**Desktop soldering robot with two work tables and two irons**

**Who needs it**
- Contract electronics makers, and the line builders who equip them, solder through-hole parts in batches too small for a wave line.
- The operator must reload one table while the other is being soldered.

**Work**
- Both irons reach 450 × 250 mm over the tables, and work over 80 mm of height.
- The irons turn through 360° about the vertical.
- Moves at 250 mm/s or faster; tips repeat within 0.05 mm.
- Each table carries 5 kg. Customers' fixtures use M4 screws on a 20 mm grid.
- The user sets the irons' spacing (50 to 150 mm, without steps) and their lean (upright to 40°).
- Boards vary 3 mm in height; a tip may press with 6 N at most.
- Solder wire of 0.6 to 1.2 mm, from reels up to 80 mm across and 75 mm wide.
- Tips are cleaned without the operator.

**Place and services**
- Bench space 1,100 mm wide and 700 mm deep, under a shelf at 920 mm.
- At most 60 kg, for two people to lift.
- Mains 110 or 230 V through an IEC 60320 C14 inlet; 650 W.
- Shop air at 0.4 to 0.8 MPa through 8 mm tube.
- RS232 and USB to the line's controller; a pendant on a 9-pin D-sub plug.

**Duty and safety**
- Two shifts a day, indoors, with flux fumes and solder splashes.
- The emergency stop ends motion and heating. The head must not drop when power fails.
- Exposed metal housings are earthed.

**Business**
- 300 machines a year.
- Factory cost at most 3,000 euros.

**Design reasoning**

## Strokes for two irons that share one head

Irons 50 mm apart share 50 mm less than the head's stroke, so 450 mm of common reach needs 500 mm. I give each table 300 mm and the head 100 mm, which carries the tips from 2 to 102 mm above the tables. Speed is 300 mm/s, reached in 0.1 s, so 3 m/s².

My mass estimates give these forces:

- Table: (5 + 1.4) kg × 3 = 19 N.
- Whole head with two 1 kg reels, sideways: 12 kg × 3 = 36 N.
- Lifted part of the head: 2.7 kg × (9.8 + 3) = 35 N.

## Keeping the loader's hands away from the head

| Choice | Option | Result |
|---|---|---|
| Layout | Fixed gantry, each table on its own axis | 6.4 kg moves with the table; one table waits at the front. Chosen |
| | Travelling gantry over fixed tables | Beam, posts and head with reels, 22 kg, need 66 N and pass over the loader |
| | One wide moving table | Loading stops the soldering |
| Drive | Toothed belt, 60 mm a turn | 300 rpm at 300 mm/s. Chosen |
| | Ball screw, 10 mm lead | 1,800 rpm, where a stepper has lost much of its torque |
| Motors | Open-loop steppers | Enough force; serve the price. Chosen |
| | Servos with encoders | See lost motion, but cost more on seven axes |
| Feeders | Beside the vertical axis | Top at 833 mm with full reels. Chosen |
| | Above it | Their 230 mm plates would reach 1,061 mm |

## One belt drive, used four times

Both tables, the carriage and the vertical slide share one trough layout: 57 mm stepper, 20-tooth pulley, 15 mm belt, sliding idler and 12 mm profile rails. One set of small parts serves all four, which helps the price.

At 300 rpm the motor gives about 0.8 N m, or 0.8 / 0.00955 = 84 N, against 36 N at most. The belt is set to 35 N a run, so its slack side stays tight up to about 70 N. With 16 microsteps a step is 60 / 3,200 = 0.019 mm.

Each rail lies on a milled seat against a 1.5 mm shoulder, so straightness comes from one milling set-up. The vertical motor has a power-off brake.

## A head that hangs in front of its beam

The tool shaft stands 143 mm in front of the beam's rail seats. With the whole head and its reels taken there, the moment is 12 × 9.81 × 0.143 = 17 N m. The rails are 66 mm apart: 17 / 0.066 = 258 N, or about 129 N on each of two blocks. The beam is a closed box behind its trough, 110 × 115 mm outside, because this moment also twists it.

The 15 mm shaft turns in two bearings 84 mm apart, driven 3:1 by a 42 mm stepper with 0.9° steps; the feeders use the same motor. Treating the 1.4 kg tool as a mass at 80 mm gives 0.009 kg m². Reaching 180°/s in 0.1 s takes 0.28 N m; 0.9 N m is available.

## Setting an iron without losing its point

The crossbar has 13 holes at 15 mm pitch, and each hanger a slot that bridges one pitch, so spacing has no steps. The lean runs in a curved slot centred on the tip: from 10° back to 45° forward, the point stays put. A straight slot sets the reach over 70 mm.

Each iron floats 4 mm on a small guide. The spring's rate is 70,000 × 0.5⁴ / (8 × 5.5³ × 10) = 0.33 N/mm. Squeezed 5 mm at rest and 9 mm at the end, it gives 1.6 to 3.0 N. About 0.18 kg of floating parts adds 1.8 N, so an upright tip presses with up to 4.8 N; leaned 40°, with 3.0 / cos 40° + 1.8 = 5.7 N.

A slit phenolic sleeve keeps the iron's heat out of the holder. An air jet cleans the tips over a box with a lift-out tray; air is already on the bench, so no brush motor is needed.

## Making 300 a year without moulds

Long pieces repay extrusion dies, because the section brings trough, ledges and screw ports. Most other pieces are cut from sheet, block or bar.

| Pieces | Material | Process |
|---|---|---|
| Side frames, posts, beam, Y and Z channels, cover strips | Aluminium 6063-T6 | Extruded, sawn, milled where rails or joints lie |
| Tables, saddles, slide, beam caps, small blocks | Aluminium 6061-T6 | Milled |
| Floor, stands, carriage plate, beam cover | Aluminium 6061-T6 | Laser-cut; threads and dowel holes drilled or milled |
| Panels, deck, hoods, Z cover, tip cleaner | Steel DC01 | Laser-cut; folded where shaped |
| Controller cases | Aluminium 5052-H32 | Laser-cut, folded |
| Tool shaft | Hardened shaft steel | Cut, faced, flats milled |
| Feed wheels | Steel C45 | Turned, knurled, rim hardened |
| Wire nozzles | Brass C360 | Turned |
| Iron sleeves | Phenolic laminate | Turned, slit |
| Boards | FR4 | Etched, placed |

Folded sheets need bend reliefs and room for the brake. Dowels locate the joints that set squareness.

Motors, drivers, rails, belts, bearings, irons, supplies, switches and drag chain are bought.

## Heat, mains and moving leads

The base holds a 350 W supply, seven drivers and the control board. Each iron has its own controller with a 150 W supply, outside the base, where its display can be read. The stop button drops two relays: one takes power from drivers, brake and air valve, the other takes the mains from both controllers.

Seven cables and the head's earth wire climb through posts and beam into a drag chain of 22 links with a 54 mm bend radius. Iron leads and solder tubes hang in free loops, so the tool is limited to one turn.

Base panels, deck and controller cases have earth studs. Side frames, posts and beam are earthed through their bolts to the floor, so paint is masked from their joint faces, threads and screw seats, and likewise on the caps between posts and beam, the covers of posts and beam, and the head's covers and feeder plates. Rails and belts are no sure path, so the carriage plate has its own wire: 2 m of 1.5 mm² copper make 0.0175 × 2 / 1.5 = 0.023 Ω, of the 0.1 Ω usually allowed.

## Assembly and service

1. Join floor, side frames and feet; fit the electrics.
2. Build both table drives on the bench and screw them in.
3. Erect the posts and the beam with its drive.
4. Add carriage, vertical unit and chain; lay the cables.
5. Close deck and panels; fit the tables.
6. Fit feeders, tool, tip cleaner and controllers; test earth, stop and homing.

An iron unplugs at the carriage and draws out of its sleeve after two screws are loosened.

## Check against the brief

The light curtains named below aren't in the model that follows. They, a higher reduction for the turn, a way to measure board height for leaned irons, a shorter curved slot or softer spring, the homing interval, and the buyer's answers on the full turn and the shared reach hold up its release.

| Target | Verdict |
|---|---|
| Reload one table during soldering | Provided by independent tables; whether the irons can solder uncleaned for as long as the left one is being loaded is to be tested. On its way to the tip cleaner the head crosses the left table's rear edge, so it must travel raised. Safe reloading is missed, as hot irons can still meet a hand: a light curtain at each table must hold that table still, and stop the head if it is over it or else keep it away, while someone reaches in, so tip cleaning waits while the left one is loaded. Its distance, cost and power, within the 12 W left, have to be worked out |
| Common reach 450 × 250, height 80 mm | Met as strokes: 450 × 300 × 100 mm at 50 mm spacing. Missed with the irons 150 mm apart, which share 500 − 150 = 350 mm at one tool angle: does the buyer need 450 mm there too? That would take a 600 mm stroke. Each table is 200 × 160 mm, so deeper fixtures overhang it |
| 360° turn | Missed in the last 40 mm at each end of the carriage's stroke, or about 75 mm with the irons set 150 mm apart, and more with them leaned forward; met between. Is that enough for the buyer? Posts and controllers 75 mm further out on both sides would take 972 + 150 = 1,122 mm of bench |
| 250 mm/s | Met by calculation: 300 mm/s |
| Repeat within 0.05 mm | To be tested at one tool angle. Missed by calculation after a turn: one microstep of error makes 0.034 mm with the irons 150 mm apart, and one step of another axis can bring it to 0.034 + 0.019 = 0.053 mm, so the turn needs a higher reduction than 3:1 |
| 5 kg a table | Met for drive force: 19 N, where the belt stays tight to 70 N |
| M4 on 20 mm grid | Met: 9 × 7 holes |
| Spacing and lean | Met: 50 to 150 mm; −10° to 45° |
| 3 mm float, 6 N | Travel met: 4 mm along the iron, 3.1 mm upward at 40° lean. But a board 3 mm higher then makes the tip slide 3 × tan 40° = 2.5 mm across it, so leaned irons need the board's height measured first; the model has no sensor for that. Force, 5.7 N calculated at that lean, to be tested; at 45° it is 6.0 N before friction, so the curved slot must end at 40° or the spring be softer |
| Wire and reels | Reels met: 75 mm between collar and ring, which can move out 1 mm for play. Feeding to be tested |
| Tip cleaning | To be tested |
| 1,100 × 700 × 920 mm | Met: 972 × 598 × 833 mm |
| 60 kg | To be tested: 48 kg specified, pieces estimated at about 53 kg |
| 650 W | To be tested: (10 + 2 × 6.3) A × 24 V / 0.85 = 638 W |
| Mains, air and data connections | Met: C14 inlet and 110/230 V supplies; 8 mm union and 0.8 MPa regulator; DE-9 sockets for RS232 and pendant, USB-B |
| Two shifts, fumes and splashes | To be tested |
| Stop, no drop | Provided; to be tested |
| Earthed housings | Provided: earth studs on base panels, deck and controller cases; bare joints for side frames and posts, which mains cables pass through, and for the beam, the caps and the covers of posts and beam; a wire through the drag chain for the head, 0.023 Ω. The joints' resistance is to be tested |
| 3,000 euros | Not costed; served by shared drives, steppers and no moulds |

These are my trade-offs:

- **Lost steps:** without encoders, one goes unseen until the next homing. How often programs must home has to be worked out before release.
- **Turning resolution:** with the irons 150 mm apart a tip lies √(75² + 70²) = 103 mm from the axis. With a 1.8° motor a microstep of the tool's turn would move it 0.0375° × 103 mm = 0.067 mm; the 0.9° motor halves this to 0.034 mm. With another axis's 0.019 mm step on top that is still too much, so precise work must keep to one tool angle until the turn has its higher reduction and has been tested.
- **Turning room:** software limits the turn in the last 40 mm at each end of the carriage's stroke, and sooner with the irons set wide or leaned forward. Near the tip cleaner, programs must lift the head before turning it.
- **Sealing:** only covers and the blocks' wipers keep flux out.
- **Left controller:** it stands on the bench, tied to its post, and must come off before two people lift the rest. Its two cables plug in at its back, and two screws free its stay from the post.

design.py (build123d, millimetres) builds the pieces and their assembly, and ends with product, the parts list, where each made piece names the folder of its shop programs. Its other words: bodies: what moves as one, the first standing still; joins: how the copies of a body hold; joints: a tree, each at 0 in the pose drawn; stops: copies that meet at the end of a range; loops: pins that close a linkage; couples: gears, screws, belts and cables; springs: their two ends; cables: drawn only; order: each copy with the way it comes from, and how far; show: about six seconds of the product at work; carries: the load of its use; yearly: how many are made in a year; spec: the ratings, loads, sizes and flows of such a product; drives: what moves each axis; tools: tool points with their payload. Part 1 of 6:

FILE: design.py
"""Desktop soldering robot: two tables, a fixed gantry, and one head with two irons and two wire feeders."""

from dataclasses import dataclass, replace
from functools import cache
from math import asin, cos, degrees, radians, sin, tan

from build123d import *


RIGHT, LEFT, BACK, FRONT, UP, DOWN = (1, 0, 0), (-1, 0, 0), (0, 1, 0), (0, -1, 0), (0, 0, 1), (0, 0, -1)
SIDES = (-1, 1)
HERE = Location()
CUT = Mode.SUBTRACT
LEAD_IN = 0.4  # on bores and shaft ends
RIM_BREAK = 0.3  # on the cut edges that a hand meets, where a piece is too long for the tumbler
GROMMET_PRESS = 0.4  # grommets are drawn as bushes that press in their holes, without the inner lip

# ---- Metric screws (ISO 261, ISO 273 medium) ----
PITCH = {3: 0.5, 4: 0.7, 5: 0.8, 6: 1, 8: 1.25}
CORE = {3: 2.5, 4: 3.3, 5: 4.2, 6: 5, 8: 6.8}
CLEARANCE = {3: 3.4, 4: 4.5, 5: 5.5, 6: 6.6, 8: 9}
COUNTERBORE = {3: 6.5, 4: 7.5, 5: 9.5, 6: 11, 8: 14}
KEY = {3: 2.5, 4: 3, 5: 4, 6: 5, 8: 6}
CLINCH_HOLE = 4.2  # for M3 clinch nuts and standoffs
DOWEL_FIT, DOWEL_ROOM = 0.02, 1  # dowels (ISO 2338) stand in reamed holes, so much tight in one piece and easy in the other
DOWEL_SLOT = 0.6  # where one dowel of a pair stands in a slot, this is so much longer than wide
STANDARDS = {"Cap screw": "ISO4762", "Button screw": "ISO7380", "Countersunk screw": "ISO10642", "Set screw": "ISO4026", "Hexagon screw": "ISO4017"}

# ---- Travels, and where each axis stands ----
X_TRAVEL, Y_TRAVEL, Z_TRAVEL, R_TRAVEL = 500, 300, 100, 360
HEAD_X, TABLE_Y, SLIDE_Z = -230, -102, 650
Y_MIDDLE, Z_RISE = 46, 65

# ---- Base ----
SHEET = 1.5
BASE_HALF, BASE_FRONT, BASE_REAR, BASE_TOP = 328, -292, 290, 138
FOOT_D, FOOT_H, FLOOR_T = 30, 10, 6
FLOOR_TOP = FOOT_H + FLOOR_T
WEB, RIM_W, GROOVE_W, GROOVE_DEPTH, LEDGE_W, LEDGE_T, SILL_W, SILL_T = 5, 13, 6, 7, 10, 8, 18, 8
INNER_HALF = BASE_HALF - WEB
PANEL_HALF = INNER_HALF - 0.5  # the panels' edges clear the side frames
DECK_TOP, DECK_HALF, DECK_FRONT, DECK_FLANGE = BASE_TOP - SHEET, BASE_HALF - RIM_W - GROOVE_W, -240, 18
SLOPE, NOSE_Z, PLINTH_Y, BROW_Y = 47, 66, -281, -228
SLOPE_TOP, SLOPE_FOOT = (BASE_FRONT + SLOPE, BASE_TOP), (BASE_FRONT, BASE_TOP - SLOPE)
PANEL_TAB, PANEL_TAB_W = 20, 40
BUTTON_X, STOP_X, BUTTON_HOLE, STOP_HOLE = (-103, 20, 70, 120, 170, 270), 220, 19.2, 22.3
ROCKER_X, PENDANT_X, PLINTH_ROW, ROCKER_HOLE, DSUB_HOLE, DSUB_PITCH = (154, 234), -247, 32, (28, 22), (19.5, 11), 25
REAR_TOP, REAR_ROW = 141, 65
INLET_X, FAN_X, AIR_X, RS232_X, USB_X = 245, 0, 52, -265, -220  # rear connectors
INLET_HOLE, INLET_PITCH = (28, 32), 36  # IEC 60320 C14 filter inlet of the FN 9260 pattern
FAN_PITCH, USB_HOLE, USB_PITCH, AIR_HOLE = 50, (13, 12), 28, 14.2
FEET = [(x, y) for x in (-280, 280) for y in (-235, 255)]
CLEANER_W, CLEANER_L, CLEANER_H, CLEANER_LIP, CLEANER_Y = 44, 103, 86, 38, 7
TRAY_H, TRAY_WALL, TRAY_STEP, TRAY_PLAY, GROOVE_PLUG_L = 22, 2.5, 2.5, 0.25, 8
BLOW_CLAMP, BLOW_CLAMP_AT, BLOW_ROD_Y, BLOW_ROD_L, BLOW_YAW = (20, 13, 24), (21, -CLEANER_L / 2, 60), -7.5, 45, -13  # the air nozzle's stand
BLOW_NOZZLE = (3, 6), (4, 48), (9, 14)  # mouth, pipe and push-in fitting
AIR_GROMMET, AIR_GROMMET_HOLE = (-290, -53), 9

# ---- Electrics on the floor: supply and board on the left, drivers on the right, ducts between ----
SUPPLY_AT, BOARD_AT, VALVE_AT, REGULATOR_AT, STRIP_AT, EARTH_AT = (-235, -45), (-235, 185), (-20, -130), (52, 229.5), (-20, 210), ((235, 235), (205, 235))
RELAYS_AT, FUSES_AT, FUSE_BLOCK, FUSE_PITCH = ((0, 60), (-25, 140)), (90, -20), (96, 36, 30), 11
BOARD_SIZE, BOARD_HOLES, BOARD_T, BOARD_LIFT = (110, 160), (100, 150), 1.6, 10
BOARD_SEATS = [(side * BOARD_HOLES[0] / 2, row * BOARD_HOLES[1] / 2) for side in SIDES for row in (-1, 0, 1)]
BOARD_PLUGS = {"supply": (-25, -71), "stop": (5, -71), "relay": (28, -71), "drivers": (46, -30), "head": (46, 19), "x home": (46, 40), "y1 home": (46, 52), "y2 home": (46, 64),
               "buttons": (-46, -45), "valve": (-46, -20), "pendant": (-46, 20), "fan": (-8, 69), "rs232": (-30, 69), "usb": (15, 58)}
REGULATOR_H, REGULATOR_PORTS, KNOB_HOLE = 15, 42, 22
DUCT_X, DUCT_Y, DUCT_L, DUCT_W, DUCT_H = 135, 50, 360, 30, 40
DRIVER_X, BIG_DRIVER_Y, SMALL_DRIVER_Y = 236, (-125, -80, -35, 10), (55, 90, 125)
BIG_DRIVER, SMALL_DRIVER = (118, 34, 76), (86, 20, 55)

# ---- Belt drive, the same on X, Y1, Y2 and Z. Its frame: x across, y along the travel, z up from the trough's floor ----
TROUGH_HALF, TROUGH_T, TROUGH_WALL, SEAT_H, SEAT_T, SEAT_STOCK = 26, 6, 3, 22, 6, 0.3
MOTOR_SIDE, MOTOR_HOLES, MOTOR_PILOT, MOTOR_L, BRAKE_L = 56.4, 47.14, 38.1, 56, 38  # NEMA 23
SMALL_SIDE, SMALL_HOLES, SMALL_PILOT, SMALL_L = 42, 31, 22, 40  # NEMA 17
MOTOR_SHAFT, PILOT_PLAY = 24, 0.1
PULLEY_D, PULLEY_FLANGE, PULLEY_W, BELT_W, BELT_T, BELT_H = 18.4, 24, 19, 15, 1.4, 13.5  # HTD 3M, 20 teeth: 60 mm a turn
# The pulley's hub lies in the pilot hole, so the belt runs 19.5 from the motor's face. It is set to 35 N a run: 70 N, where the motor bears 75 N at 20
PULLEY_H, IDLER_LAND, BEARING_PRESS = BELT_H - PULLEY_W / 2, 11.5, 0.015
IDLER_BLOCK_W, IDLER_BLOCK_T, IDLER_ARM_W, IDLER_GAP, IDLER_TAIL, IDLER_SLOT, IDLER_SLOT_AT = 34, 8, 13, 15.5, 31, 5, (11, 23)
IDLER_BORE, IDLER_BEARING_W, SPACER_D, SPACER_BORE, SPACER_L = 13, 4, 7, 5.1, 5  # bearing 695
IDLER_BEARING_H = BELT_H - SPACER_L / 2 - IDLER_BEARING_W
IDLER_ARM_H = IDLER_BEARING_H + 2 * (IDLER_BEARING_W + SPACER_L)
RAIL_OFFSET, RAIL_PITCH, RAIL_END, GUIDE_H, BLOCK_HOLES, BLOCK_THREAD, BLOCK_SPACING = 33, 25, 10, 13, 20, 3.5, 50  # MGN12H
RAIL_W, BLOCK_L, SHOULDER_W, SHOULDER_H = 12, 45.4, 2, 1.5  # each rail is pushed against a milled shoulder while it is screwed down
SADDLE_H, SADDLE_T = SEAT_H + GUIDE_H, 7
CLAMP_L, CLAMP_T, CLAMP_LOW, CLAMP_SCREWS, CLAMP_PLATE_T = 30, 7, 1, (4, 30.5), 3
CLAMP_X = PULLEY_D / 2 + BELT_T
SWITCH_X, FLAG_T, FLAG_L, FLAG_FOOT, FLAG_LOW = -17.8, 1, 20, 14, 7
LEAD_X, LEAD_Y, LEAD_HOLE = SWITCH_X - 4.2, 24, 7
BUFFER_D, BUFFER_BORE, BUFFER_H, BUFFER_THREAD = 16, 8, 20, (6, 11)  # a sleeve on a shoulder screw, ISO 7379
ACCESS_D, KEY_HOLE = 7, 4.8

# ---- Y modules ----
TABLE_X, TABLE_SIZE, TABLE_T, TABLE_TOP, TABLE_PITCH, TABLE_GRID = 132, (200, 160), 10, 183, 20, (9, 7)
TABLE_SCREWS, FIXTURE_HOLES = (134, 60), (60, 138)
Y_FLOOR, Y_FRONT, Y_REAR, Y_MOTOR, Y_IDLER, Y_RAIL = 114, -213, 276, -180, 240, 370
CHANNEL_HALF, CHANNEL_LIP, CHANNEL_SHELF, CHANNEL_BOSS = 59, 4, 7, (50, 16)
STAND_HALF, STAND_T, STAND_TOP, STAND_WINDOW = 58, 10, 34, (70, 66)
STRIP_HALF, STRIP_TOP, STRIP_LOW, STRIP_T, STRIP_R, STRIP_PORT = 60, 55, 44, 2, 6, (55, 50)
END_PLATE_T, END_PLATE_LOW, END_PLATE_SCREWS, WING = 3, 23, (44, 29.5), 35
Y_SADDLE_L, EAR_W, EAR_L = 80, 10, 130

# ---- Gantry ----
POST_W, POST_D, POST_Y, POST_LOW, POST_TOP, POST_WALL, POST_PORTS, PORT_BOSS = 30, 86, 213, 124, 556, 4, 70, 14
POST_X = BASE_HALF + POST_W / 2
POST_SLOT, POST_SLOT_Z, POST_CABLE_Y, POST_CABLE_Z, CABLE_HOLE = (30, 280), 320, -12, 230, 20
POST_COVER, POST_COVER_Z, POST_COVER_ROWS = (82, 353, 2), 140, (160, 360, 478)
POST_FOOT_L, POST_FOOT_T, POST_FOOT_Y, POST_FOOT_SCREWS = 174, 15, 203, 140
OUTRIGGER_H, OUTRIGGER_POCKET, OUTRIGGER_SCREWS = 46, (44, 25, 32), (104, 24)
SIDE_WINDOW, SIDE_WINDOW_AT = (38, 24), (POST_FOOT_Y, 91)
BEAM_Z, X_FLOOR, BEAM_HALF, BEAM_WALL, BEAM_FRONT, BEAM_BACK = 612, 215, 55, 3, 48, -67
BEAM_BOSS, BEAM_BOSS_H, X_PULLEYS, X_RAIL = 47, (11, -59), 285, 610
BEAM_COVER_H, BEAM_COVER_T, BEAM_COVER_SCREWS = 90, 3, (702, 36)
CAP_TOP, CAP_GRIP, CAP_POCKET, CAP_POCKET_Y, CAP_WINDOW = 672, 61, (32, 96, 26), 224, (18, 28)
HATCH, HATCH_WINDOW, HATCH_SCREWS = (80, 86, 2), 64, (60, 76)  # over the X motor
X_SADDLE_L, TONGUE, TONGUE_T, X_EAR_H, X_EAR_T, X_EAR_W = 120, 46, 5, 61, 8, 13
CHAIN_W, CHAIN_H, CHAIN_WALL, CHAIN_BAR, CHAIN_PITCH, CHAIN_BEND, CHAIN_FOOT = 34, 24, 3.5, 2.5, 28, 30, 30
CHAIN_Y, CHAIN_BEND_X, LOWER_LINKS, UPPER_LINKS = 263, 47, 6, 10
CHAIN_ENTRY, CHAIN_ENTRY_SIZE, CHAIN_BRACKET_T, CHAIN_BRACKET_W, CHAIN_BRACKET_DROP = (-176, 261), (40, 30), 3, 26, 40

# ---- Head: x from its middle, y and z as the machine's ----
CARRIAGE_Y, CARRIAGE_T, CARRIAGE_HALF, CARRIAGE_LOW, CARRIAGE_TOP, CARRIAGE_TAB = 148, 6, 154, 578, 808, (60, 551)
CARRIAGE_WINDOW, CARRIAGE_WINDOW_AT = (54, 170), (113, 690)
IRON_SOCKET_AT, IRON_SOCKET_HOLE = (68, 720), 16.2
Z_COVER_HALF, Z_COVER_T, Z_COVER_R, Z_COVER_FRONT, Z_COVER_BACK, Z_LOW, Z_TOP, Z_CAP_T = 47, 1, 5, 20, 108, 512, 831, 3
Z_HALF, Z_WALL_Y, Z_BELT_X, Z_RAIL_X, Z_SEAT_H, Z_STEP_X = Z_COVER_HALF - Z_COVER_T, 98, 15, -24, 4, -5
Z_COVER_SLOT, Z_COVER_SLOT_AT, LEAD_CLIP_AT, LEAD_CLIP_H = (4, 80), (93, 770), (117, 524), 4.5
Z_FLOOR = CARRIAGE_Y - TROUGH_T
Z_MOTOR_Z, Z_IDLER_Z, Z_RAIL, Z_CABLE_AT, Z_CABLE_HOLE = 778, 568, 220, (-23, 818), 12
SLIDE_L, SLIDE_X = 130, (-40, 38)
SLIDE_FRONT = Z_FLOOR - SADDLE_H - SADDLE_T
SHAFT_D, SHAFT_Y, SHAFT_LOW, SHAFT_TOP, SHAFT_FLAT = 15, 50, 427, 701, 0.5
BRACKET_W, BRACKET_T, BRACKET_Z, R_BEARING_D, R_BEARING_W, R_BEARING_LAND = 40, 12, (596, 675), 28, 7, 25  # bearing 6902
COLLAR_D, COLLAR_L, COLLAR_BOSS, COLLAR_DISC, INDEX_R = 28, 14, 19, (52, 2), 21
R_CENTRES, R_BELT_Z, R_PULLEYS, R_BELT_W = 38, 696, (12.2, 37.7), 6  # 2GT, 20 and 60 teeth
SLEEVE_D, SLEEVE_BORE, R_BEARING_LEAD, COLLAR_STEP = 20, 16, 0.4, 2
R_PLATE, R_PLATE_SCREWS, SENSOR_PITCH = (76, 46, 4), 62, 0.5

# ---- Tool ----
HUB_D, HUB_TOP, HUB_ROWS, HUB_LEAD = 36, 445, (432, 440), 0.5
HUB_FORK, GUIDE_PLAY = 3, 0.05  # the hub's fork on the crossbar, and the play of fork, tongue and slots
BAR_L, BAR_T, BAR_LOW, BAR_TOP, BAR_PITCH, BAR_HOLES, BAR_ROW, BAR_GROOVES, BAR_GROOVE = 206, 12, 368, 412, 15, 13, 389, (374, 404), (5.5, 1.2)
IRON_X, IRON_TILT, TIP_Y, TIP_Z = (-45, 0), 10, -20, 220
# Set by hand: the spacing along the crossbar, the reach, which brings a tip back to the R axis, and the tilt, from 10 degrees back to 45 forward
SPACING_TRAVEL, REACH_TRAVEL, TILT_TRAVEL = BAR_PITCH, SHAFT_Y - TIP_Y, 55
# The frame of a hanger and its arc plate: origin at the tip, z up.
HANGER_X, HANGER_T, HANGER_TOP, HANGER_FOOT, HANGER_TONGUE = (-6, 21), 12, 408 - TIP_Z, 44, 1
HANGER_FRONT = SHAFT_Y - BAR_T / 2 - HANGER_T - TIP_Y
ARC_R, ARC_W, ARC_T, ARC_WASHER, GUIDE_PIN = 122, 16, 6, 0.8, 5
REACH_Z, REACH_PINS = BAR_LOW - TIP_Z - 1 - ARC_W / 2, (HANGER_FRONT + 6, HANGER_FRONT + HANGER_FOOT - 6)
# An iron's frame: origin at the tip, z up its axis.
ARC_PINS, CARRIER_T, CARRIER_HEAD, CARRIER_LEG = (3.5, 20.5), 6, 14, (22, 54)
ARC_SLOT, CARRIER_X = (ARC_PINS[0] + IRON_TILT - TILT_TRAVEL, ARC_PINS[1] + IRON_TILT), HANGER_X[1] - CARRIER_T
FLOAT_Y, FLOAT_Z, FLOAT_TRAVEL, FLOAT_RAIL, FLOAT_H, FLOAT_BLOCK, FLOAT_HOLES, FLOAT_THREAD = 25, 78, 4, 40, 10, 29, (15, 10), 3  # MGN9C
FLOAT_X = CARRIER_X - FLOAT_H
HOLDER_L, HOLDER_BOSS, HOLDER_EAR, HOLDER_TAB_T, IRON_COLLAR, IRON_BARREL, SLIT = 24, 10, 17, 9.5, 12, 10, 1
IRON_SLEEVE_D, IRON_SLEEVE_FLANGE, IRON_SLEEVE_SLIT = 15, (18, 2), 1.5
SEAT_Z, SEAT_ARM, SEAT_W, SEAT_FOOT = 106, 8, 12, 7
TAB_X, FLOAT_PIN_X = FLOAT_X - HOLDER_TAB_T, FLOAT_X - HOLDER_TAB_T / 2
ARM_Y, ARM_T, ARM_W, ARM_EYE = FLOAT_Y - FLOAT_HOLES[0] / 2, 8, 8, 12
ROD_D, ROD_L, ROD_THREAD, ROD_HOLE = 5, 24, 6, 5.1
NEEDLE_BLOCK, NEEDLE_SLANT, NEEDLE_HOLE, NEEDLE_BELOW = (12, 12, 19), 10, 4.1, 14
# The needle comes from the left, across the plane of the tilt, so that it stays over the work at every tilt
NEEDLE_ANGLE, NEEDLE_REACH, NEEDLE_GAP, NEEDLE_L = 35, 43, 10, 50

# ---- Wire feeders. A feeder's frame: origin on the plate's face at the drive wheel, x outward, y up, z to the front ----
FEEDER_X, FEEDER_Y, FEEDER_Z, FEEDER_PLATE_T, PILLAR_L = 103, 72, 671, 6, 70
FEEDER_PLATE_X, PILLAR_X, PILLAR_Z = (61, CARRIAGE_HALF), (68, 147), (585, 801)
SPARE_HOLES = [*[(x, y) for x in (-30, 16) for y in (74, 102)], (-34, 67), (32, 67)]
HOOD_X, HOOD_Y, HOOD_H, HOOD_T = (-37, 35), (-42, 64), 50, 1
WHEEL_D, WHEEL_HUB, WHEEL_BORE, WHEEL_LOW, WHEEL_RIM, WHEEL_TOP, WIRE_H = 20, 15, 5, 1, 9, 16, 13.5
WHEEL_FILLET = 0.8
ROLLER_D, ROLLER_W = 10, 4  # bearing 623
WIRE_D = 0.9  # the middle of 0.6 to 1.2
WIRE_X, ROLLER_X = (WHEEL_D + WIRE_D) / 2, (WHEEL_D + ROLLER_D) / 2
WIRE_BAR_T, WIRE_BAR_Y, WIRE_BAR_SCREWS = 14, (-26, 57), 56
NOZZLE_D, NOZZLE_L, NOZZLE_FLANGE, NOZZLE_TIP, NOZZLE_BORE, NOZZLE_SOCKET, NOZZLE_HOLE = 6, 24, (9, 4), (3.6, 6), 1.6, (3, 10), 6.1
NOZZLE_FUNNEL, FUNNEL_ANGLE, DRILL_POINT = 2.8, 60, 118
LEVER_PIVOT, LEVER_W, LEVER_T, LEVER_LOW, LEVER_TAIL, LEVER_BORE, LEVER_POCKET = (ROLLER_X, 24), 10, 8, 16.5, 6, 5, (5.5, 2)
PIVOT_D, PIVOT_HOLE, PIVOT_PLAY, LEVER_OPEN = 7, 3.2, 0.05, 4.4
SCREW_POST, SCREW_POST_Y, HOOD_SCREW_Y = (6, 20), 4, 9
THUMB_KNOB, THUMB_THREAD, THUMB_SPIGOT, THUMB_TIP_X = (14, 8), 13, (3.4, 7), 27
SPINDLE_AT, SPINDLE_D, SPINDLE_L, SPINDLE_COLLAR, RING, RING_BORE = (25, 122), 10, 88, (22, 4), (18.5, 8), 10.1  # for reels to 75 wide
JOG_BUTTONS, TUBE_GUIDE_AT = [(42, y) for y in (15, 32, 50)], (42, -72)

# ---- Temperature controllers. Their frame: origin under the middle of the front ----
CASE_W, CASE_D, CASE_H, CASE_FOOT, CASE_TAB, CASE_SCREWS = 116, 140, 333, 3, (56, 16), 42
CASE_AT = ((-437, 70, CASE_FOOT), (BASE_HALF + POST_W + CASE_W / 2, 135, 150))
CASE_ROWS, CASE_HOLES, STAY_Z, STAY_T, STAY_W = (200, 440), 22, 362, 2, 46
FASCIA_T, DISPLAY, DISPLAY_Z, KEY_D, KEY_Z, KEY_PITCH, CASE_ROCKER = 1, (38, 19), 246, 13, 216, 20, (33, 121)
HEATER_BOARD, HEATER_BOARD_HOLES, HEATER_BOARD_Z, HEATER_BOARD_GAP = (96, 120), (86, 110), 225, 10
HEATER_PLUGS = {"supply": (-24, 52), "iron": (16, 52), "earth": (35, 47)}  # on the board's back
CASE_SUPPLY_Z, CASE_INLET_Z, CASE_SOCKET_X = 200, 60, -32
CASE_VENT, CASE_VENT_PITCH, CASE_VENTS = (24, 2), 4.5, 17  # too narrow for the 2.5 mm probe of IP3X
CASE_SIDE_SCREWS_AT = [(y, 239) for y in (59, 112)]
CASE_PORT = (POST_Y + POST_CABLE_Y - CASE_AT[1][1], POST_CABLE_Z - CASE_AT[1][2])  # y and z of the right case's way into its post


# ======== Features ========
def facing(way, at=(0, 0, 0)):
    """A place whose z points along way."""
    return Plane(at, z_dir=way).location


def four(width, height, x=0, y=0):
    """The corners of a rectangle about x, y."""
    return [(x + i * width / 2, y + j * height / 2) for i in SIDES for j in SIDES]


def polar(r, angle):
    """A point r from the origin, so many degrees from the second axis toward the first."""
    return r * sin(radians(angle)), r * cos(radians(angle))


def mirrored(half):
    """A whole outline from its half on the positive side of the first axis."""
    return half + [(-p[0], *p[1:]) for p in reversed(half)]


def outline(plane, points):
    """A sketch through points (u, v) or (u, v, corner radius)."""
    with BuildSketch() as sketch:
        with BuildLine():
            Polyline(*[p[:2] for p in points], close=True)
        make_face()
        for u, v, r in (p for p in points if len(p) == 3):
            fillet(sketch.vertices().sort_by_distance((u, v, 0))[0], r)
    return plane * sketch.sketch


def prism(axis, points, start, end, mode=Mode.ADD):
    """An outline in (y, z), (x, z) or (x, y), extruded along X, Y or Z."""
    plane, way = {"X": (Plane.YZ.offset(start), RIGHT), "Y": (Plane.XZ.offset(-start), BACK), "Z": (Plane.XY.offset(start), UP)}[axis]
    extrude(outline(plane, points), amount=end - start, dir=way, mode=mode)


def window(axis, size, at, start, end, r=1, mode=CUT):
    """A rectangle with round corners, through from start to end."""
    a, b, c, d = four(*size, *at)
    prism(axis, [(*p, r) for p in (a, b, d, c)], start, end, mode)


def block(xs, ys, zs, mode=Mode.ADD):
    """A box between limits."""
    with Locations(tuple(sum(limits) / 2 for limits in (xs, ys, zs))):
        Box(*(abs(b - a) for a, b in (xs, ys, zs)), mode=mode)


def boss(way, points, d, length, mode=Mode.ADD):
    """A cylinder from each point along way."""
    with Locations(*[facing(way, p) for p in points]):
        Cylinder(d / 2, length, align=(Align.CENTER, Align.CENTER, Align.MIN), mode=mode)


def holes(way, points, d, depth):
    boss(way, points, d, depth, CUT)


def lead_in(way, mouth, d):
    """The chamfer at the mouth of a bore that runs along way."""
    with Locations(facing(way, mouth)):
        Cone(d / 2 + LEAD_IN, d / 2 - LEAD_IN, 2 * LEAD_IN, align=(Align.CENTER, Align.CENTER, Align.MIN), mode=CUT)


def turned(profile, mode=Mode.ADD):
    """An outline in (r, z), revolved about Z."""
    revolve(outline(Plane.XZ, profile), Axis.Z, mode=mode)


def hexagon(flats, low, high):
    prism("Z", [polar(flats / 2 / cos(radians(30)), 30 + 60 * k) for k in range(6)], low, high)


def folded(path, t, r=None):
    """The section of a bent sheet: path is one face, and the metal lies t to its left; r is the inside radius."""
    r, runs = r or t, [(Vector(*b) - Vector(*a)).normalized() for a, b in zip(path, path[1:])]
    near, far = [], []
    for p, a, b in zip(path, [runs[0], *runs], [*runs, runs[-1]]):
        q, turn = Vector(*p) + Vector(-a.Y - b.Y, a.X + b.X) * (t / (1 + a.dot(b))), a.cross(b).Z
        radii = [(), ()] if abs(turn) < 1e-6 else [(r + t,), (r,)] if turn > 0 else [(r,), (r + t,)]
        near.append((*p, *radii[0]))
        far.append((q.X, q.Y, *radii[1]))
    return near + far[::-1]


def tab(corner, outward, inward, width, length, t=SHEET):
    """A tab bent square from a sheet's edge between two reliefs. corner: the middle of its outside edge; outward: along the sheet; inward: along the tab."""
    plane = Plane(corner, x_dir=outward, z_dir=Vector(outward).cross(Vector(inward)))
    extrude(outline(plane, [(1, -1), (1, t + 1), (-3 * t, t + 1), (-3 * t, -1)]), amount=width / 2 + t, both=True, mode=CUT)
    extrude(outline(plane, folded([(-4 * t, 0), (0, 0), (0, length)], t)), amount=width / 2, both=True)


def brushed(sheet, t=SHEET):
    """Breaks a folded sheet's cut edges on both sides, as brushing the flat blank does. Holes for fasteners and fittings follow, and keep their square edges."""
    skins = [face for face in sheet.faces() if face.area > t * face.outer_wire().length / 2]
    edges = [edge for face in skins for edge in face.edges()]
    chamfer([edge for edge in edges if edges.count(edge) == 1], RIM_BREAK)


@dataclass(frozen=True)
class Screws:
    """Like screws. grip: from under the head to the start of the thread they hold in; seats: under each head, z out of the work."""

    kind: str
    d: int
    length: int
    grip: float
    seats: tuple

    @property
    def name(self):
        return f"{self.kind} M{self.d}x{self.length}"

    def at(self, *frames):
        return replace(self, seats=tuple(frame * seat for frame in frames for seat in self.seats))

    def within(self, frame):
        return self.at(frame.inverse())


def screws(kind, d, length, grip, way, points):
    return Screws(f"{kind} screw", d, length, grip, tuple(facing(-Vector(way), p) for p in points))


class Dowels(Screws):
    """Like dowels, or sleeves round bolts. grip: how far they stand out; seats: on the joint's face, z out of the piece that they are pressed into."""

    @property
    def name(self):
        return f"{self.kind} {self.d}x{self.length}"


def dowels(d, length, proud, way, points, kind="Dowel"):
    return Dowels(kind, d, length, proud, tuple(facing(-Vector(way), p) for p in points))


def sink(seats, d, start, end):
    with Locations(*[seat * Pos(0, 0, -(start + end) / 2) for seat in seats]):
        Cylinder(d / 2, end - start, mode=CUT)


def clear(s, sunk=0):
    """Clearance holes, counterbored by sunk, or countersunk."""
    sink(s.seats, CLEARANCE[s.d], 0, s.grip)
    if sunk:
        sink(s.seats, COUNTERBORE[s.d], -sunk, 0)
    if s.kind == "Countersunk screw":
        with Locations(*s.seats):
            Cone(s.d / 2, 1.15 * s.d, 0.65 * s.d, align=(Align.CENTER, Align.CENTER, Align.MAX), mode=CUT)


def clinch(s):
    """Holes for the clinch nuts that give a sheet its threads."""
    sink(s.seats, CLINCH_HOLE, s.grip, s.grip + SHEET)


def tap(s, through=0):
    """Tapped holes: through a wall of that thickness, or blind, with room for the tap under the tip."""
    end = s.grip + through if through else s.length + 2 * PITCH[s.d]
    sink(s.seats, s.d, s.grip, end)
    if not through:
        sink(s.seats, CORE[s.d], end, end + 2 * PITCH[s.d])


def tight(row, depth=0):
    """Reamed holes that dowels are pressed into."""
    sink(row.seats, row.d - DOWEL_FIT, 0, depth or row.length - row.grip + DOWEL_ROOM)


def easy(row, depth=0):
    """Reamed holes that go over dowels."""
    sink(row.seats, row.d + DOWEL_FIT, -(depth or row.grip + DOWEL_ROOM), 0)


def slot_plane(pair):
    """At the first of two dowels: x toward the second, z into the piece that goes over them."""
    first, second = pair.seats
    return Plane(first.position, second.position - first.position, Plane(first).z_dir)


def hole_and_slot(pair, depth, slot_depth=0):
    """A reamed hole locates the piece on the second dowel. A slot on the first only clocks it, so that their distance is free to scatter."""
    easy(replace(pair, seats=pair.seats[1:]), depth)
    with BuildSketch() as slot:
        SlotCenterToCenter(DOWEL_SLOT, pair.d + DOWEL_FIT)
    extrude(slot_plane(pair) * slot.sketch, amount=slot_depth or depth, mode=CUT)


# ======== Frames ========
@dataclass(frozen=True)
class Drive:
    """A belt axis. motor, idler, saddle, middle and home lie along the frame's y."""

    name: str
    fixed: str
    moving: str
    frame: Location
    motor: float
    idler: float
    saddle: float
    middle: float
    home: float
    travel: float
    saddle_length: float
    rails: tuple
    rail_length: float
    seat: float
    blocks: tuple

    @property
    def saddle_frame(self):
        return self.frame * Pos(0, self.saddle, 0)

    @property
    def rail_screws(self):
        """In every hole."""
        count = (self.rail_length - 2 * RAIL_END) // RAIL_PITCH + 1
        rows = [self.middle + (k - (count - 1) / 2) * RAIL_PITCH for k in range(count)]
        return screws("Cap", 3, 8, 3.5, DOWN, [(x, y, self.seat + 3.5) for x in self.rails for y in rows])

    @property
    def block_screws(self):
        return screws("Cap", 3, 10, SADDLE_T, DOWN, [(*p, self.seat + GUIDE_H + SADDLE_T) for x in self.rails for y in self.blocks for p in four(BLOCK_HOLES, BLOCK_HOLES, x, y)])

    @property
    def buffers(self):
        return [(self.rails[-1] + 1, self.middle + end * (self.travel + self.saddle_length + BUFFER_D) / 2, self.seat) for end in SIDES]


HEAD = Pos(HEAD_X, 0, 0)
BOTH_RAILS, TWO_BLOCKS = (-RAIL_OFFSET, RAIL_OFFSET), (-BLOCK_SPACING / 2, BLOCK_SPACING / 2)
Y1, Y2 = (Drive(name, "frame", f"{name} table", Pos(side * TABLE_X, 0, Y_FLOOR), Y_MOTOR, Y_IDLER, TABLE_Y, Y_MIDDLE, Y_MIDDLE - Y_TRAVEL / 2, Y_TRAVEL, Y_SADDLE_L, BOTH_RAILS, Y_RAIL, SEAT_H, (0,)) for name, side in (("y1", -1), ("y2", 1)))
X = Drive("x", "frame", "carriage", Plane((0, X_FLOOR, BEAM_Z), UP, FRONT).location, -X_PULLEYS, X_PULLEYS, -HEAD_X, 0, X_TRAVEL / 2, X_TRAVEL, X_SADDLE_L, BOTH_RAILS, X_RAIL, SEAT_H, TWO_BLOCKS)
Z = Drive("z", "carriage", "slide", HEAD * Plane((Z_BELT_X, Z_FLOOR, SLIDE_Z), LEFT, FRONT).location, SLIDE_Z - Z_MOTOR_Z, SLIDE_Z - Z_IDLER_Z, 0, Z_TRAVEL / 2 - Z_RISE, -Z_RISE, Z_TRAVEL, SLIDE_L, (Z_BELT_X - Z_RAIL_X,), Z_RAIL, Z_SEAT_H, TWO_BLOCKS)
PANEL = Plane((0, BASE_FRONT + SLOPE / 2, BASE_TOP - SLOPE / 2), RIGHT, (0, -1, 1)).location
PLINTH = Plane((0, PLINTH_Y, PLINTH_ROW), RIGHT, FRONT).location
REAR = Plane((0, BASE_REAR + SHEET, REAR_ROW), RIGHT, BACK).location
AIR_INLET = REAR * Pos(AIR_X, -15, 0)
EARTH_LUGS = [Pos(*at, FLOOR_TOP) * Rot(0, 0, 90) for at in EARTH_AT]  # the inlet's own, and the one that the bonding wires share
EARTH_STUDS = {  # on the outer face, z inward and x along the lug
    "Plinth panel": Plane((sum(ROCKER_X) / 2, PLINTH_Y, 52), RIGHT, BACK).location,
    "Rear panel": Plane((EARTH_AT[1][0], BASE_REAR + SHEET, 80), DOWN, FRONT).location,
    "Case chassis": Plane((-35, CASE_D, 80), UP, FRONT).location,
    "Case lid": Plane((20, CASE_D / 2, 0), LEFT, UP).location,
    "Deck": Plane((0, BASE_REAR, DECK_TOP - 12), RIGHT, FRONT).location,
    "Front panel": PANEL * Plane((INNER_HALF, 0, -13), DOWN, LEFT).location,
}
CLEANER = Pos(-BASE_HALF, CLEANER_Y, BASE_TOP)
BLOW_CLAMP_FRAME = CLEANER * Pos(BLOW_CLAMP_AT)
BLOW_ROD = BLOW_CLAMP_FRAME * Pos(0, BLOW_ROD_Y, CLEANER_H - BLOW_CLAMP_AT[2]) * Rot(0, 0, BLOW_YAW) * Rot(180, 0, 0)
POSTS = [Pos(side * POST_X, POST_Y, POST_LOW) * Rot(0, 0, 90 - 90 * side) for side in SIDES]
POST_FEET = [Pos(side * POST_X, POST_FOOT_Y, POST_LOW - POST_FOOT_T) for side in SIDES]
OUTRIGGERS = [at * Rot(0, 0, 90 - 90 * side) for side, at in zip(SIDES, POST_FEET)]
CAPS = [Pos(side * POST_X, POST_Y, POST_TOP) for side in SIDES]
CASES = [Pos(at) for at in CASE_AT]
BEND_HINGES = 180 // CHAIN_BEND
LINKS = [Pos(CHAIN_BEND_X - LOWER_LINKS * CHAIN_PITCH, CHAIN_Y, BEAM_Z + BEAM_HALF + CHAIN_H / 2)]  # from the fixed end to the moving end
for bend in [0] * (LOWER_LINKS - 1) + [CHAIN_BEND] * BEND_HINGES + [0] * UPPER_LINKS:
    LINKS.append(LINKS[-1] * Pos(CHAIN_PITCH, 0, 0) * Rot(0, -bend, 0))
CARRIAGE = HEAD * Pos(0, CARRIAGE_Y, BEAM_Z)
SHAFT = HEAD * Pos(0, SHAFT_Y, 0)
BRACKETS = [SHAFT * Pos(0, 0, BRACKET_Z[0]) * Rot(0, 180, 0), SHAFT * Pos(0, 0, BRACKET_Z[1])]
R_PLATE_AT = SHAFT * Pos(0, R_CENTRES, SLIDE_Z + SLIDE_L / 2)
HUB = SHAFT * Pos(0, 0, BAR_TOP)
CROSSBAR = SHAFT * Pos(0, 0, BAR_ROW)
HANGERS = [HEAD * Pos(x, TIP_Y, TIP_Z) for x in IRON_X]
IRONS = [at * Rot(-IRON_TILT, 0, 0) for at in HANGERS]
ROD_AT = polar(NEEDLE_REACH, -NEEDLE_ANGLE)  # x and z in an iron's frame
SWIVEL = Rot(0, -NEEDLE_ANGLE, 0) * Plane((0, NEEDLE_BELOW - NEEDLE_REACH * tan(radians(NEEDLE_SLANT)), NEEDLE_REACH), LEFT, BACK).location
NEEDLE_WAY = (0, -cos(radians(NEEDLE_SLANT)), sin(radians(NEEDLE_SLANT)))  # toward the tip, in a needle block's frame
NEEDLE_SEAT = facing(-Vector(NEEDLE_WAY), (0, 0, -NEEDLE_BELOW))
NEEDLE_AT = SWIVEL * NEEDLE_SEAT * Pos(0, 0, -NEEDLE_REACH / cos(radians(NEEDLE_SLANT)))
BLOW_AT = BLOW_ROD * NEEDLE_SEAT * Pos(0, 0, -16)
IRON_SOCKETS = [HEAD * facing(FRONT, (side * IRON_SOCKET_AT[0], CARRIAGE_Y, IRON_SOCKET_AT[1])) for side in SIDES]
LEAD_CLIPS = [HEAD * Plane((side * Z_HALF, *LEAD_CLIP_AT), UP, (side, 0, 0)).location for side in SIDES]
FEEDERS = [HEAD * Plane((side * FEEDER_X, FEEDER_Y, FEEDER_Z), RIGHT, FRONT).location for side in SIDES]
HEATER_BOARD_AT = Plane((0, HEATER_BOARD_GAP + BOARD_T, HEATER_BOARD_Z), RIGHT, FRONT).location

# ======== Screws and dowels: each row stands once, and gives the holes of both pieces ========
# Set screws, idler axles, the hub's screws, pivot and roller screws, and the needle and nozzle rods are set with medium thread locker
# Base
FLOOR_SCREWS = screws("Button", 5, 12, FLOOR_T, UP, [(side * (INNER_HALF - SILL_W / 2), y, FOOT_H) for side in SIDES for y in (-250, -80, 90, 260)])
PLINTH_SCREWS = screws("Button", 4, 8, SHEET, UP, [(x, PLINTH_Y + 16, FOOT_H - SHEET) for x in (-270, -90, 90, 270)])
PANEL_SCREWS = [screws("Button", 3, 10, WEB, (-side, 0, 0), [(side * BASE_HALF, y, -13) for y in (-12, 12)]).at(PANEL) for side in SIDES]
REAR_SCREWS = screws("Button", 3, 8, SHEET, FRONT, [(side * x, BASE_REAR + SHEET, z) for side in SIDES for x, z in ((INNER_HALF - SILL_W / 2, FLOOR_TOP + SILL_T / 2), (DECK_HALF - LEDGE_W / 2, DECK_TOP - SHEET - LEDGE_T / 2))])
DECK_SCREWS = screws("Button", 3, 6, SHEET, FRONT, [(x, BASE_REAR + SHEET, DECK_TOP - 12) for x in (-245, -45, 45, 245)])
CLEANER_SCREWS = screws("Button", 4, 8, SHEET, DOWN, [(9, y, SHEET) for y in (-30, 30)])
BLOW_CLAMP_SCREWS = screws("Cap", 3, 16, BLOW_CLAMP[1], BACK, [(side * 6.5, -BLOW_CLAMP[1], 7) for side in SIDES])
BLOW_THUMB = screws("Thumb", 3, 8, 0, LEFT, [(ROD_D / 2 + 8, BLOW_ROD_Y, -6)])
DSUB_SCREWS = screws("Button", 3, 6, SHEET, DOWN, [(side * DSUB_PITCH / 2, 0, 0) for side in SIDES])
USB_SCREWS = screws("Button", 3, 6, SHEET, DOWN, [(side * USB_PITCH / 2, 0, 0) for side in SIDES])
INLET_SCREWS = screws("Button", 3, 8, 3, DOWN, [(side * INLET_PITCH / 2, 0, 3) for side in SIDES])
FAN_SCREWS = screws("Button", 4, 10, SHEET, DOWN, [(*p, 0) for p in four(FAN_PITCH, FAN_PITCH)])
SUPPLY_SCREWS = screws("Button", 4, 10, FLOOR_T, UP, [(*p, -FLOOR_T) for p in four(50, 150)])
BOARD_SCREWS = screws("Button", 3, 6, BOARD_T, DOWN, [(*p, BOARD_T) for p in BOARD_SEATS])


def lug_screws(span):
    """Two M4 screws through the 3 mm lugs of a unit that stands on the floor."""
    return screws("Cap", 4, 8, 3, DOWN, [(side * span / 2, 0, 3) for side in SIDES])


def on_floor(x, y, turn=0):
    return Pos(x, y, FLOOR_TOP) * Rot(0, 0, turn)


FLOOR_UNITS = {  # the span of the lugs, and the places
    "Axis driver": (BIG_DRIVER[0] - 6, [on_floor(DRIVER_X, y) for y in BIG_DRIVER_Y]),
    "Small driver": (SMALL_DRIVER[0] - 7, [on_floor(DRIVER_X, y) for y in SMALL_DRIVER_Y]),
    "Wire duct": (DUCT_L - 60, [on_floor(side * DUCT_X, DUCT_Y, 90) for side in SIDES]),
    "Stop relay": (58, [on_floor(*at) for at in RELAYS_AT]),
    "Fuse block": (FUSE_BLOCK[0] + 10, [on_floor(*FUSES_AT, 90)]),
    "Air valve": (40, [on_floor(*VALVE_AT)]),
    "Air regulator": (44, [on_floor(*REGULATOR_AT)]),
    "Terminal strip": (76, [on_floor(*STRIP_AT)]),
}
EARTH_SCREW = screws("Cap", 4, 6, 1, DOWN, [(0, 0, 1)])
# Belt drives: from the motor's face, the idler's axis, the switch's slot or the saddle's middle
MOTOR_SCREWS = screws("Cap", 4, 10, 5, UP, [(*p, -5) for p in four(MOTOR_HOLES, MOTOR_HOLES)])
PULLEY_SET_SCREWS = [screws("Set", 4, 5, -0.5, LEFT, [(8.5, 0, -4)]), screws("Set", 4, 5, 0, FRONT, [(0, 9, -4)])]  # on the flat, and square to it
IDLER_AXLE = screws("Button", 5, 25, IDLER_ARM_H - IDLER_BEARING_H, UP, [(0, 0, IDLER_BEARING_H)])
IDLER_SCREWS = screws("Cap", 4, 12, IDLER_BLOCK_T, DOWN, [(side * IDLER_SLOT_AT[0], IDLER_SLOT_AT[1], IDLER_BLOCK_T) for side in SIDES])
SWITCH_SCREWS = screws("Button", 3, 8, 3, DOWN, [(0, side * 8, 3) for side in SIDES])
BELT_SCREWS = screws("Cap", 3, 10, CLAMP_PLATE_T + BELT_T, RIGHT, [(PULLEY_D / 2 - CLAMP_PLATE_T, 0, z) for z in CLAMP_SCREWS])
CLAMP_TOP_SCREWS = screws("Cap", 3, 12, SADDLE_T, DOWN, [(CLAMP_X + CLAMP_T / 2, side * 9, SADDLE_H + SADDLE_T) for side in SIDES])
FLAG_SCREWS = screws("Button", 3, 6, FLAG_T, UP, [(SWITCH_X + FLAG_FOOT - 5, side * 5, SADDLE_H - FLAG_T) for side in SIDES])


def draw_screw(kind, drive, head, length):
    """Draws the idler's block, in line with the belt, toward the end wall whose outside lies at head."""
    return screws(kind, 4, length, head - drive.idler - IDLER_TAIL, FRONT, [(0, head, BELT_H)])


Y_DRAW, X_DRAW, Z_DRAW = draw_screw("Button", Y1, Y_REAR + STAND_T, 25), draw_screw("Cap", X, BASE_HALF + POST_W, 50), draw_screw("Button", Z, SLIDE_Z - Z_LOW, 35)
# Y modules: from the channel's end, y pointing out of it
Y_ENDS = [Pos(0, Y_FRONT, 0) * Rot(0, 0, 180), Pos(0, Y_REAR, 0)]
STAND_SCREWS = screws("Button", 5, 20, STAND_T, FRONT, [(side * CHANNEL_BOSS[0], STAND_T, CHANNEL_BOSS[1]) for side in SIDES])
STAND_FOOT_SCREWS = screws("Button", 5, 16, FLOOR_T, UP, [(side * 46, STAND_T / 2, FOOT_H - Y_FLOOR) for side in SIDES])
CHANNEL_DOWELS = dowels(3, 10, 4, FRONT, [(side * (RAIL_OFFSET + 6), 0, SEAT_H - SEAT_T / 2) for side in SIDES])  # in the ends of Y channels and beam
STAND_DOWEL = dowels(5, 12, 5, UP, [(0, STAND_T / 2, FLOOR_TOP - Y_FLOOR)])
END_SCREWS = screws("Button", 3, 10, END_PLATE_T, FRONT, [(side * END_PLATE_SCREWS[0], STAND_T + END_PLATE_T, END_PLATE_SCREWS[1]) for side in SIDES])
STRIP_SCREWS = screws("Button", 3, 10, END_PLATE_T, FRONT, [(side * STRIP_PORT[0], STAND_T + END_PLATE_T, STRIP_PORT[1]) for side in SIDES])
TABLE_AT = Pos(0, 0, TABLE_TOP - TABLE_T - Y_FLOOR)
TOP_SCREWS = screws("Cap", 5, 16, 4.5, DOWN, [(*p, 4.5) for p in four(*TABLE_SCREWS)])
TABLE_DOWELS = dowels(5, 12, 5, DOWN, [(side * TABLE_SCREWS[0] / 2, side * 50, 0) for side in SIDES])
# Gantry
OUTRIGGER_BOLTS = screws("Cap", 6, 20, WEB, RIGHT, [(-POST_W / 2 - WEB, y, z) for y, z in four(*OUTRIGGER_SCREWS, 0, -OUTRIGGER_H / 2)])
FOOT_BOLTS = screws("Cap", 8, 30, POST_FOOT_T, DOWN, [(0, side * POST_FOOT_SCREWS / 2, POST_FOOT_T) for side in SIDES])
POST_BOLTS = screws("Cap", 8, 25, 6.5, UP, [(0, side * POST_PORTS / 2, -6.5) for side in SIDES])
CAP_BOLTS = screws("Cap", 8, 80, CAP_GRIP, DOWN, [(0, side * POST_PORTS / 2, CAP_GRIP) for side in SIDES])
OUTRIGGER_DOWELS = dowels(5, 12, 12 - WEB, LEFT, [(-POST_W / 2, side * 78, 11 - OUTRIGGER_H) for side in SIDES])
FOOT_DOWELS = dowels(5, 12, 5, DOWN, [(0, side * (POST_FOOT_L / 2 - 6), 0) for side in SIDES])
POST_SLEEVES, CAP_SLEEVES = (dowels(10, 10, 5, way, [(0, side * POST_PORTS / 2, 0) for side in SIDES], "Dowel sleeve") for way in (UP, DOWN))
BEAM_DOWELS = [CHANNEL_DOWELS.at(X.frame * Rot(0, 0, 90 + 90 * side) * Pos(0, BASE_HALF, 0)) for side in SIDES]
POST_COVER_SCREWS = screws("Button", 3, 6, POST_COVER[2], RIGHT, [(-POST_W / 2 - POST_COVER[2], side * 32, z - POST_LOW) for side in SIDES for z in POST_COVER_ROWS])
BEAM_BOLTS = [screws("Cap", 5, 35, 24, (0, side, 0), [(x * BEAM_BOSS, -side * (BASE_HALF + 24), h) for x in SIDES for h in BEAM_BOSS_H]).at(X.frame) for side in SIDES]
BEAM_COVER_BOLTS = [screws("Button", 4, 10, BEAM_COVER_T, DOWN, [(x * BEAM_COVER_SCREWS[1] / 2, -side * BEAM_COVER_SCREWS[0] / 2, BEAM_FRONT + BEAM_COVER_T) for x in SIDES]).at(X.frame) for side in SIDES]
HATCH_AT = Pos(0, X.motor, BEAM_BACK) * Rot(0, 180, 90)
HATCH_BOLTS = screws("Button", 3, 6, HATCH[2], DOWN, [(*p, HATCH[2]) for p in four(*HATCH_SCREWS)])
CHAIN_FOOT_SCREWS = screws("Button", 3, 6, CHAIN_BAR, DOWN, [(x - CHAIN_FOOT, 0, CHAIN_BAR - CHAIN_H / 2) for x in (6, 17)])
MOVING_FOOT = Pos(CHAIN_PITCH, 0, 0) * Rot(0, 180, 0)
CHAIN_FIXED_SCREWS, CHAIN_MOVING_SCREWS = CHAIN_FOOT_SCREWS.at(LINKS[0]), CHAIN_FOOT_SCREWS.at(LINKS[-1] * MOVING_FOOT)
CHAIN_BRACKET_AT = Pos(LINKS[-1].position.X - CHAIN_PITCH - CHAIN_FOOT + 11.5, CARRIAGE_Y + CARRIAGE_T, LINKS[-1].position.Z - CHAIN_H / 2)
CHAIN_BRACKET_SCREWS = screws("Button", 4, 8, CHAIN_BRACKET_T, FRONT, [(0, CHAIN_BRACKET_T, z) for z in (-16, -32)])
# Head
CARRIAGE_SCREWS = screws("Cap", 4, 12, CARRIAGE_T, BACK, [(x, 0, z) for x, z in four(X_SADDLE_L - 14, 2 * (TONGUE + X_EAR_W) - 10)]).at(CARRIAGE)
CARRIAGE_DOWELS = [dowels(5, 16, 5, way, [(-10, y, side * (TONGUE + X_EAR_W - 5)) for side in SIDES]).at(CARRIAGE) for way, y in ((BACK, 0), (FRONT, CARRIAGE_T))]  # one pair, seen from the Z channel and from the X saddle
HEAD_TERMINALS = HEAD * Plane((0, CARRIAGE_Y + CARRIAGE_T, 700), RIGHT, BACK).location
HEAD_TERMINAL_SCREWS = lug_screws(FLOOR_UNITS["Terminal strip"][0]).at(HEAD_TERMINALS)
HEAD_EARTH = HEAD * Plane((-86, CARRIAGE_Y + CARRIAGE_T, 791), LEFT, BACK).location  # the head's earth lug, behind the carriage plate
Z_CHANNEL_SCREWS = screws("Cap", 4, 12, TROUGH_T, BACK, [(side * 37, Z_FLOOR, z) for side, top in zip(SIDES, (720, 735)) for z in (574, 594, top)]).at(HEAD)
Z_CAP_SCREWS = [screws("Countersunk", 3, 10, Z_CAP_T, (0, 0, -end), [(x, CARRIAGE_Y - 5, z) for x in (-38, -11)]).at(HEAD) for end, z in zip(SIDES, (Z_LOW, Z_TOP))]
Z_COVER_SCREWS = [screws("Button", 3, 5, Z_COVER_T, (-side, 0, 0), [(side * Z_COVER_HALF, Z_COVER_BACK - 5, z) for z in (550, 793)]).at(HEAD) for side in SIDES]
BRACKET_SCREWS = screws("Cap", 4, 12, 3, FRONT, [(side * 10, SLIDE_FRONT - SHAFT_Y + 3, 0) for side in SIDES])
BRACKET_DOWELS = dowels(3, 10, 4, BACK, [(side * 16.5, SLIDE_FRONT - SHAFT_Y, 0) for side in SIDES])
R_PLATE_BOLTS = screws("Cap", 3, 12, R_PLATE[2], DOWN, [(side * R_PLATE_SCREWS / 2, SLIDE_FRONT + SADDLE_T / 2 - SHAFT_Y - R_CENTRES, R_PLATE[2]) for side in SIDES])
R_MOTOR_SCREWS = screws("Countersunk", 3, 8, R_PLATE[2], UP, [(*p, 0) for p in four(SMALL_HOLES, SMALL_HOLES)])
COLLAR_AT, R_PULLEY_AT = SHAFT * Pos(0, 0, BRACKET_Z[0] - BRACKET_T / 2 - COLLAR_L), SHAFT * Pos(0, 0, BRACKET_Z[1] + BRACKET_T / 2)
SHAFT_SET_SCREW = screws("Set", 4, 6, -1, LEFT, [(SHAFT_D / 2 - SHAFT_FLAT + 6, 0, 6.5)])
SMALL_SET_SCREW = screws("Set", 3, 4, -1.5, LEFT, [(6, 0, 4)])
# Tool
HUB_SCREWS = screws("Cap", 4, 16, 0, LEFT, [(SHAFT_D / 2 - SHAFT_FLAT + 16, 0, z - BAR_TOP) for z in HUB_ROWS])
BAR_SCREWS = screws("Cap", 4, 40, 32, UP, [(side * BAR_PITCH / 2, 0, -32) for side in SIDES])
HUB_END_SCREW = screws("Cap", 4, 20, 10, UP, [(0, 0, SHAFT_LOW - BAR_TOP - 10)])
HANGER_SCREWS = [screws("Cap", 4, 20, HANGER_T + ARC_WASHER, BACK, [(x, HANGER_FRONT - ARC_WASHER, BAR_ROW - TIP_Z)]) for x in (0, SPACING_TRAVEL)]  # of the left and the right hanger

REACH_SCREW, ARC_SCREW = (screws("Hexagon", 4, 16, ARC_T + ARC_WASHER, LEFT, [(HANGER_X[1] + ARC_T + ARC_WASHER, *at)]) for at in ((sum(REACH_PINS) / 2, REACH_Z), polar(ARC_R, sum(ARC_PINS) / 2)))  # a spanner fits between the irons
REACH_DOWELS = dowels(GUIDE_PIN, 12, ARC_T, LEFT, [(HANGER_X[1], y, REACH_Z) for y in REACH_PINS])
ARC_DOWELS = dowels(GUIDE_PIN, 12, ARC_T, LEFT, [(HANGER_X[1], *polar(ARC_R, angle)) for angle in ARC_PINS])
FLOAT_STOP = FLOAT_Z + FLOAT_BLOCK / 2 + FLOAT_TRAVEL
FLOAT_RAIL_AT = Plane((CARRIER_X, FLOAT_Y, FLOAT_STOP - FLOAT_RAIL / 2), FRONT, LEFT).location
FLOAT_RAIL_SCREWS = screws("Cap", 4, 10, CARRIER_T, LEFT, [(HANGER_X[1], FLOAT_Y, FLOAT_STOP - FLOAT_RAIL / 2 + side * 10) for side in SIDES])
HOLDER_ROWS = [FLOAT_Z + side * FLOAT_HOLES[1] / 2 for side in SIDES]
HOLDER_SCREWS = screws("Cap", 3, 12, HOLDER_TAB_T, RIGHT, [(TAB_X, ARM_Y + FLOAT_HOLES[0], z) for z in HOLDER_ROWS])
ARM_SCREWS = screws("Cap", 3, 20, ARM_W + HOLDER_TAB_T, RIGHT, [(TAB_X - ARM_W, ARM_Y, z) for z in HOLDER_ROWS])
HOLDER_CLAMP = screws("Cap", 3, 16, HOLDER_BOSS + SLIT / 2, BACK, [(4.5 - HOLDER_EAR, -HOLDER_BOSS, FLOAT_Z + side * 6) for side in SIDES])
SEAT_SCREWS = screws("Countersunk", 3, 12, CARRIER_T, LEFT, [(HANGER_X[1], FLOAT_Y, z) for z in (FLOAT_STOP + 4, SEAT_Z + SEAT_ARM / 2)])
FLOAT_PIN = screws("Cap", 3, 6, 0, DOWN, [(FLOAT_PIN_X, FLOAT_Y, FLOAT_Z + HOLDER_L / 2)])
ARM_THUMB = screws("Thumb", 3, 8, 0, UP, [(ROD_AT[0], ARM_Y, ROD_AT[1] - ROD_D / 2 - 8)])
NEEDLE_SET_SCREW = screws("Set", 3, 4, 0, LEFT, [(NEEDLE_BLOCK[0] / 2, 0, -NEEDLE_BELOW)])
# Feeders, as on the right
FEED_MOTOR_SCREWS = screws("Cap", 3, 10, FEEDER_PLATE_T, DOWN, [(*p, 0) for p in four(SMALL_HOLES, SMALL_HOLES)])
PILLAR_SCREWS = screws("Button", 4, 12, FEEDER_PLATE_T, DOWN, [(x - FEEDER_X, z - FEEDER_Z, 0) for x in PILLAR_X for z in PILLAR_Z])
HOOD_MIDDLE, HOOD_INSIDE = sum(HOOD_X) / 2, HOOD_X[1] - HOOD_X[0] - 2 * HOOD_T
SCREW_POST_X = [HOOD_MIDDLE + side * (HOOD_INSIDE - SCREW_POST[0] - 2) / 2 for side in SIDES]
WIRE_BAR_BOLTS = screws("Cap", 4, 12, FEEDER_PLATE_T, UP, [(HOOD_MIDDLE + side * WIRE_BAR_SCREWS / 2, 0, -FEEDER_PLATE_T) for side in SIDES])
SCREW_POST_BOLTS = screws("Cap", 3, 12, FEEDER_PLATE_T, UP, [(0, side * 5, -FEEDER_PLATE_T) for side in SIDES])
HOOD_SCREWS = screws("Button", 3, 6, HOOD_T, DOWN, [(x, HOOD_SCREW_Y, HOOD_H) for x in SCREW_POST_X])
HOOD_SIDE_SCREW = screws("Button", 3, 6, HOOD_T + 0.2, RIGHT, [(HOOD_X[0], WIRE_BAR_Y[0], 20)])
NOZZLE_SET_SCREW = screws("Set", 4, 8, 0, LEFT, [(WIRE_X + NOZZLE_D / 2 + 8, 0, WIRE_H)])
WING_SCREW = screws("Wing", 4, 8, HOOD_T + 0.2, DOWN, [(WIRE_X, 0, HOOD_H)])
SENSOR_AT, SENSOR_LEAD = (WIRE_X - 12, 35), (WIRE_X - 30, 35)
SENSOR_SCREWS = screws("Cap", 3, 10, FEEDER_PLATE_T, UP, [(SENSOR_AT[0] + side * 4, SENSOR_AT[1], -FEEDER_PLATE_T) for side in SIDES])
SPINDLE_SCREW = screws("Cap", 5, 16, FEEDER_PLATE_T, UP, [(0, 0, -FEEDER_PLATE_T)])
RING_SET_SCREW = screws("Set", 4, 4, -0.5, DOWN, [(0, 0, SPINDLE_D / 2 + 4)]).at(Pos(0, 0, RING[1] / 2) * Rot(-90, 0, 0))
PIVOT_TOP = LEVER_LOW + LEVER_T + 2 * PIVOT_PLAY
PIVOT_SCREW = screws("Button", 3, 30, PIVOT_TOP + 0.5, DOWN, [(0, 0, PIVOT_TOP + 0.5)])
ROLLER_SCREW = screws("Cap", 3, 12, ROLLER_W, UP, [(ROLLER_X, 0, WIRE_H - ROLLER_W / 2)])
# Controllers
CASE_SEATS = [(x, y) for x, y in four(CASE_SCREWS, CASE_D - 20, 0, CASE_D / 2)]
CASE_LID_SCREWS = [screws("Button", 3, 8, SHEET, (0, 0, -end), [(*p, z) for p in CASE_SEATS]) for end, z in zip(SIDES, (0, CASE_H))]
CASE_POST_SCREWS = screws("Button", 4, 6, SHEET, LEFT, [(POST_X + POST_W / 2 + SHEET, POST_Y + side * CASE_HOLES / 2, z) for side in SIDES for z in CASE_ROWS])
CASE_SIDE_SCREWS = screws("Button", 3, 5, 0, LEFT, [(CASE_W / 2, *at) for at in CASE_SIDE_SCREWS_AT])  # they close two spare fixing points
STAY_SCREWS = screws("Button", 4, 6, STAY_T, RIGHT, [(-POST_X - POST_W / 2 - STAY_T, POST_Y + side * CASE_HOLES / 2, STAY_Z) for side in SIDES])
STAY_AT = Pos(-POST_X - POST_W / 2, POST_Y, CASE_FOOT + CASE_H)
STAY_FOOT_SCREWS = screws("Button", 3, 8, STAY_T + SHEET, DOWN, [(*p, CASE_H + STAY_T) for p in CASE_SEATS[1::2]])
CASE_SUPPLY_AT = Plane((0, CASE_D - SHEET, CASE_SUPPLY_Z), RIGHT, FRONT).location
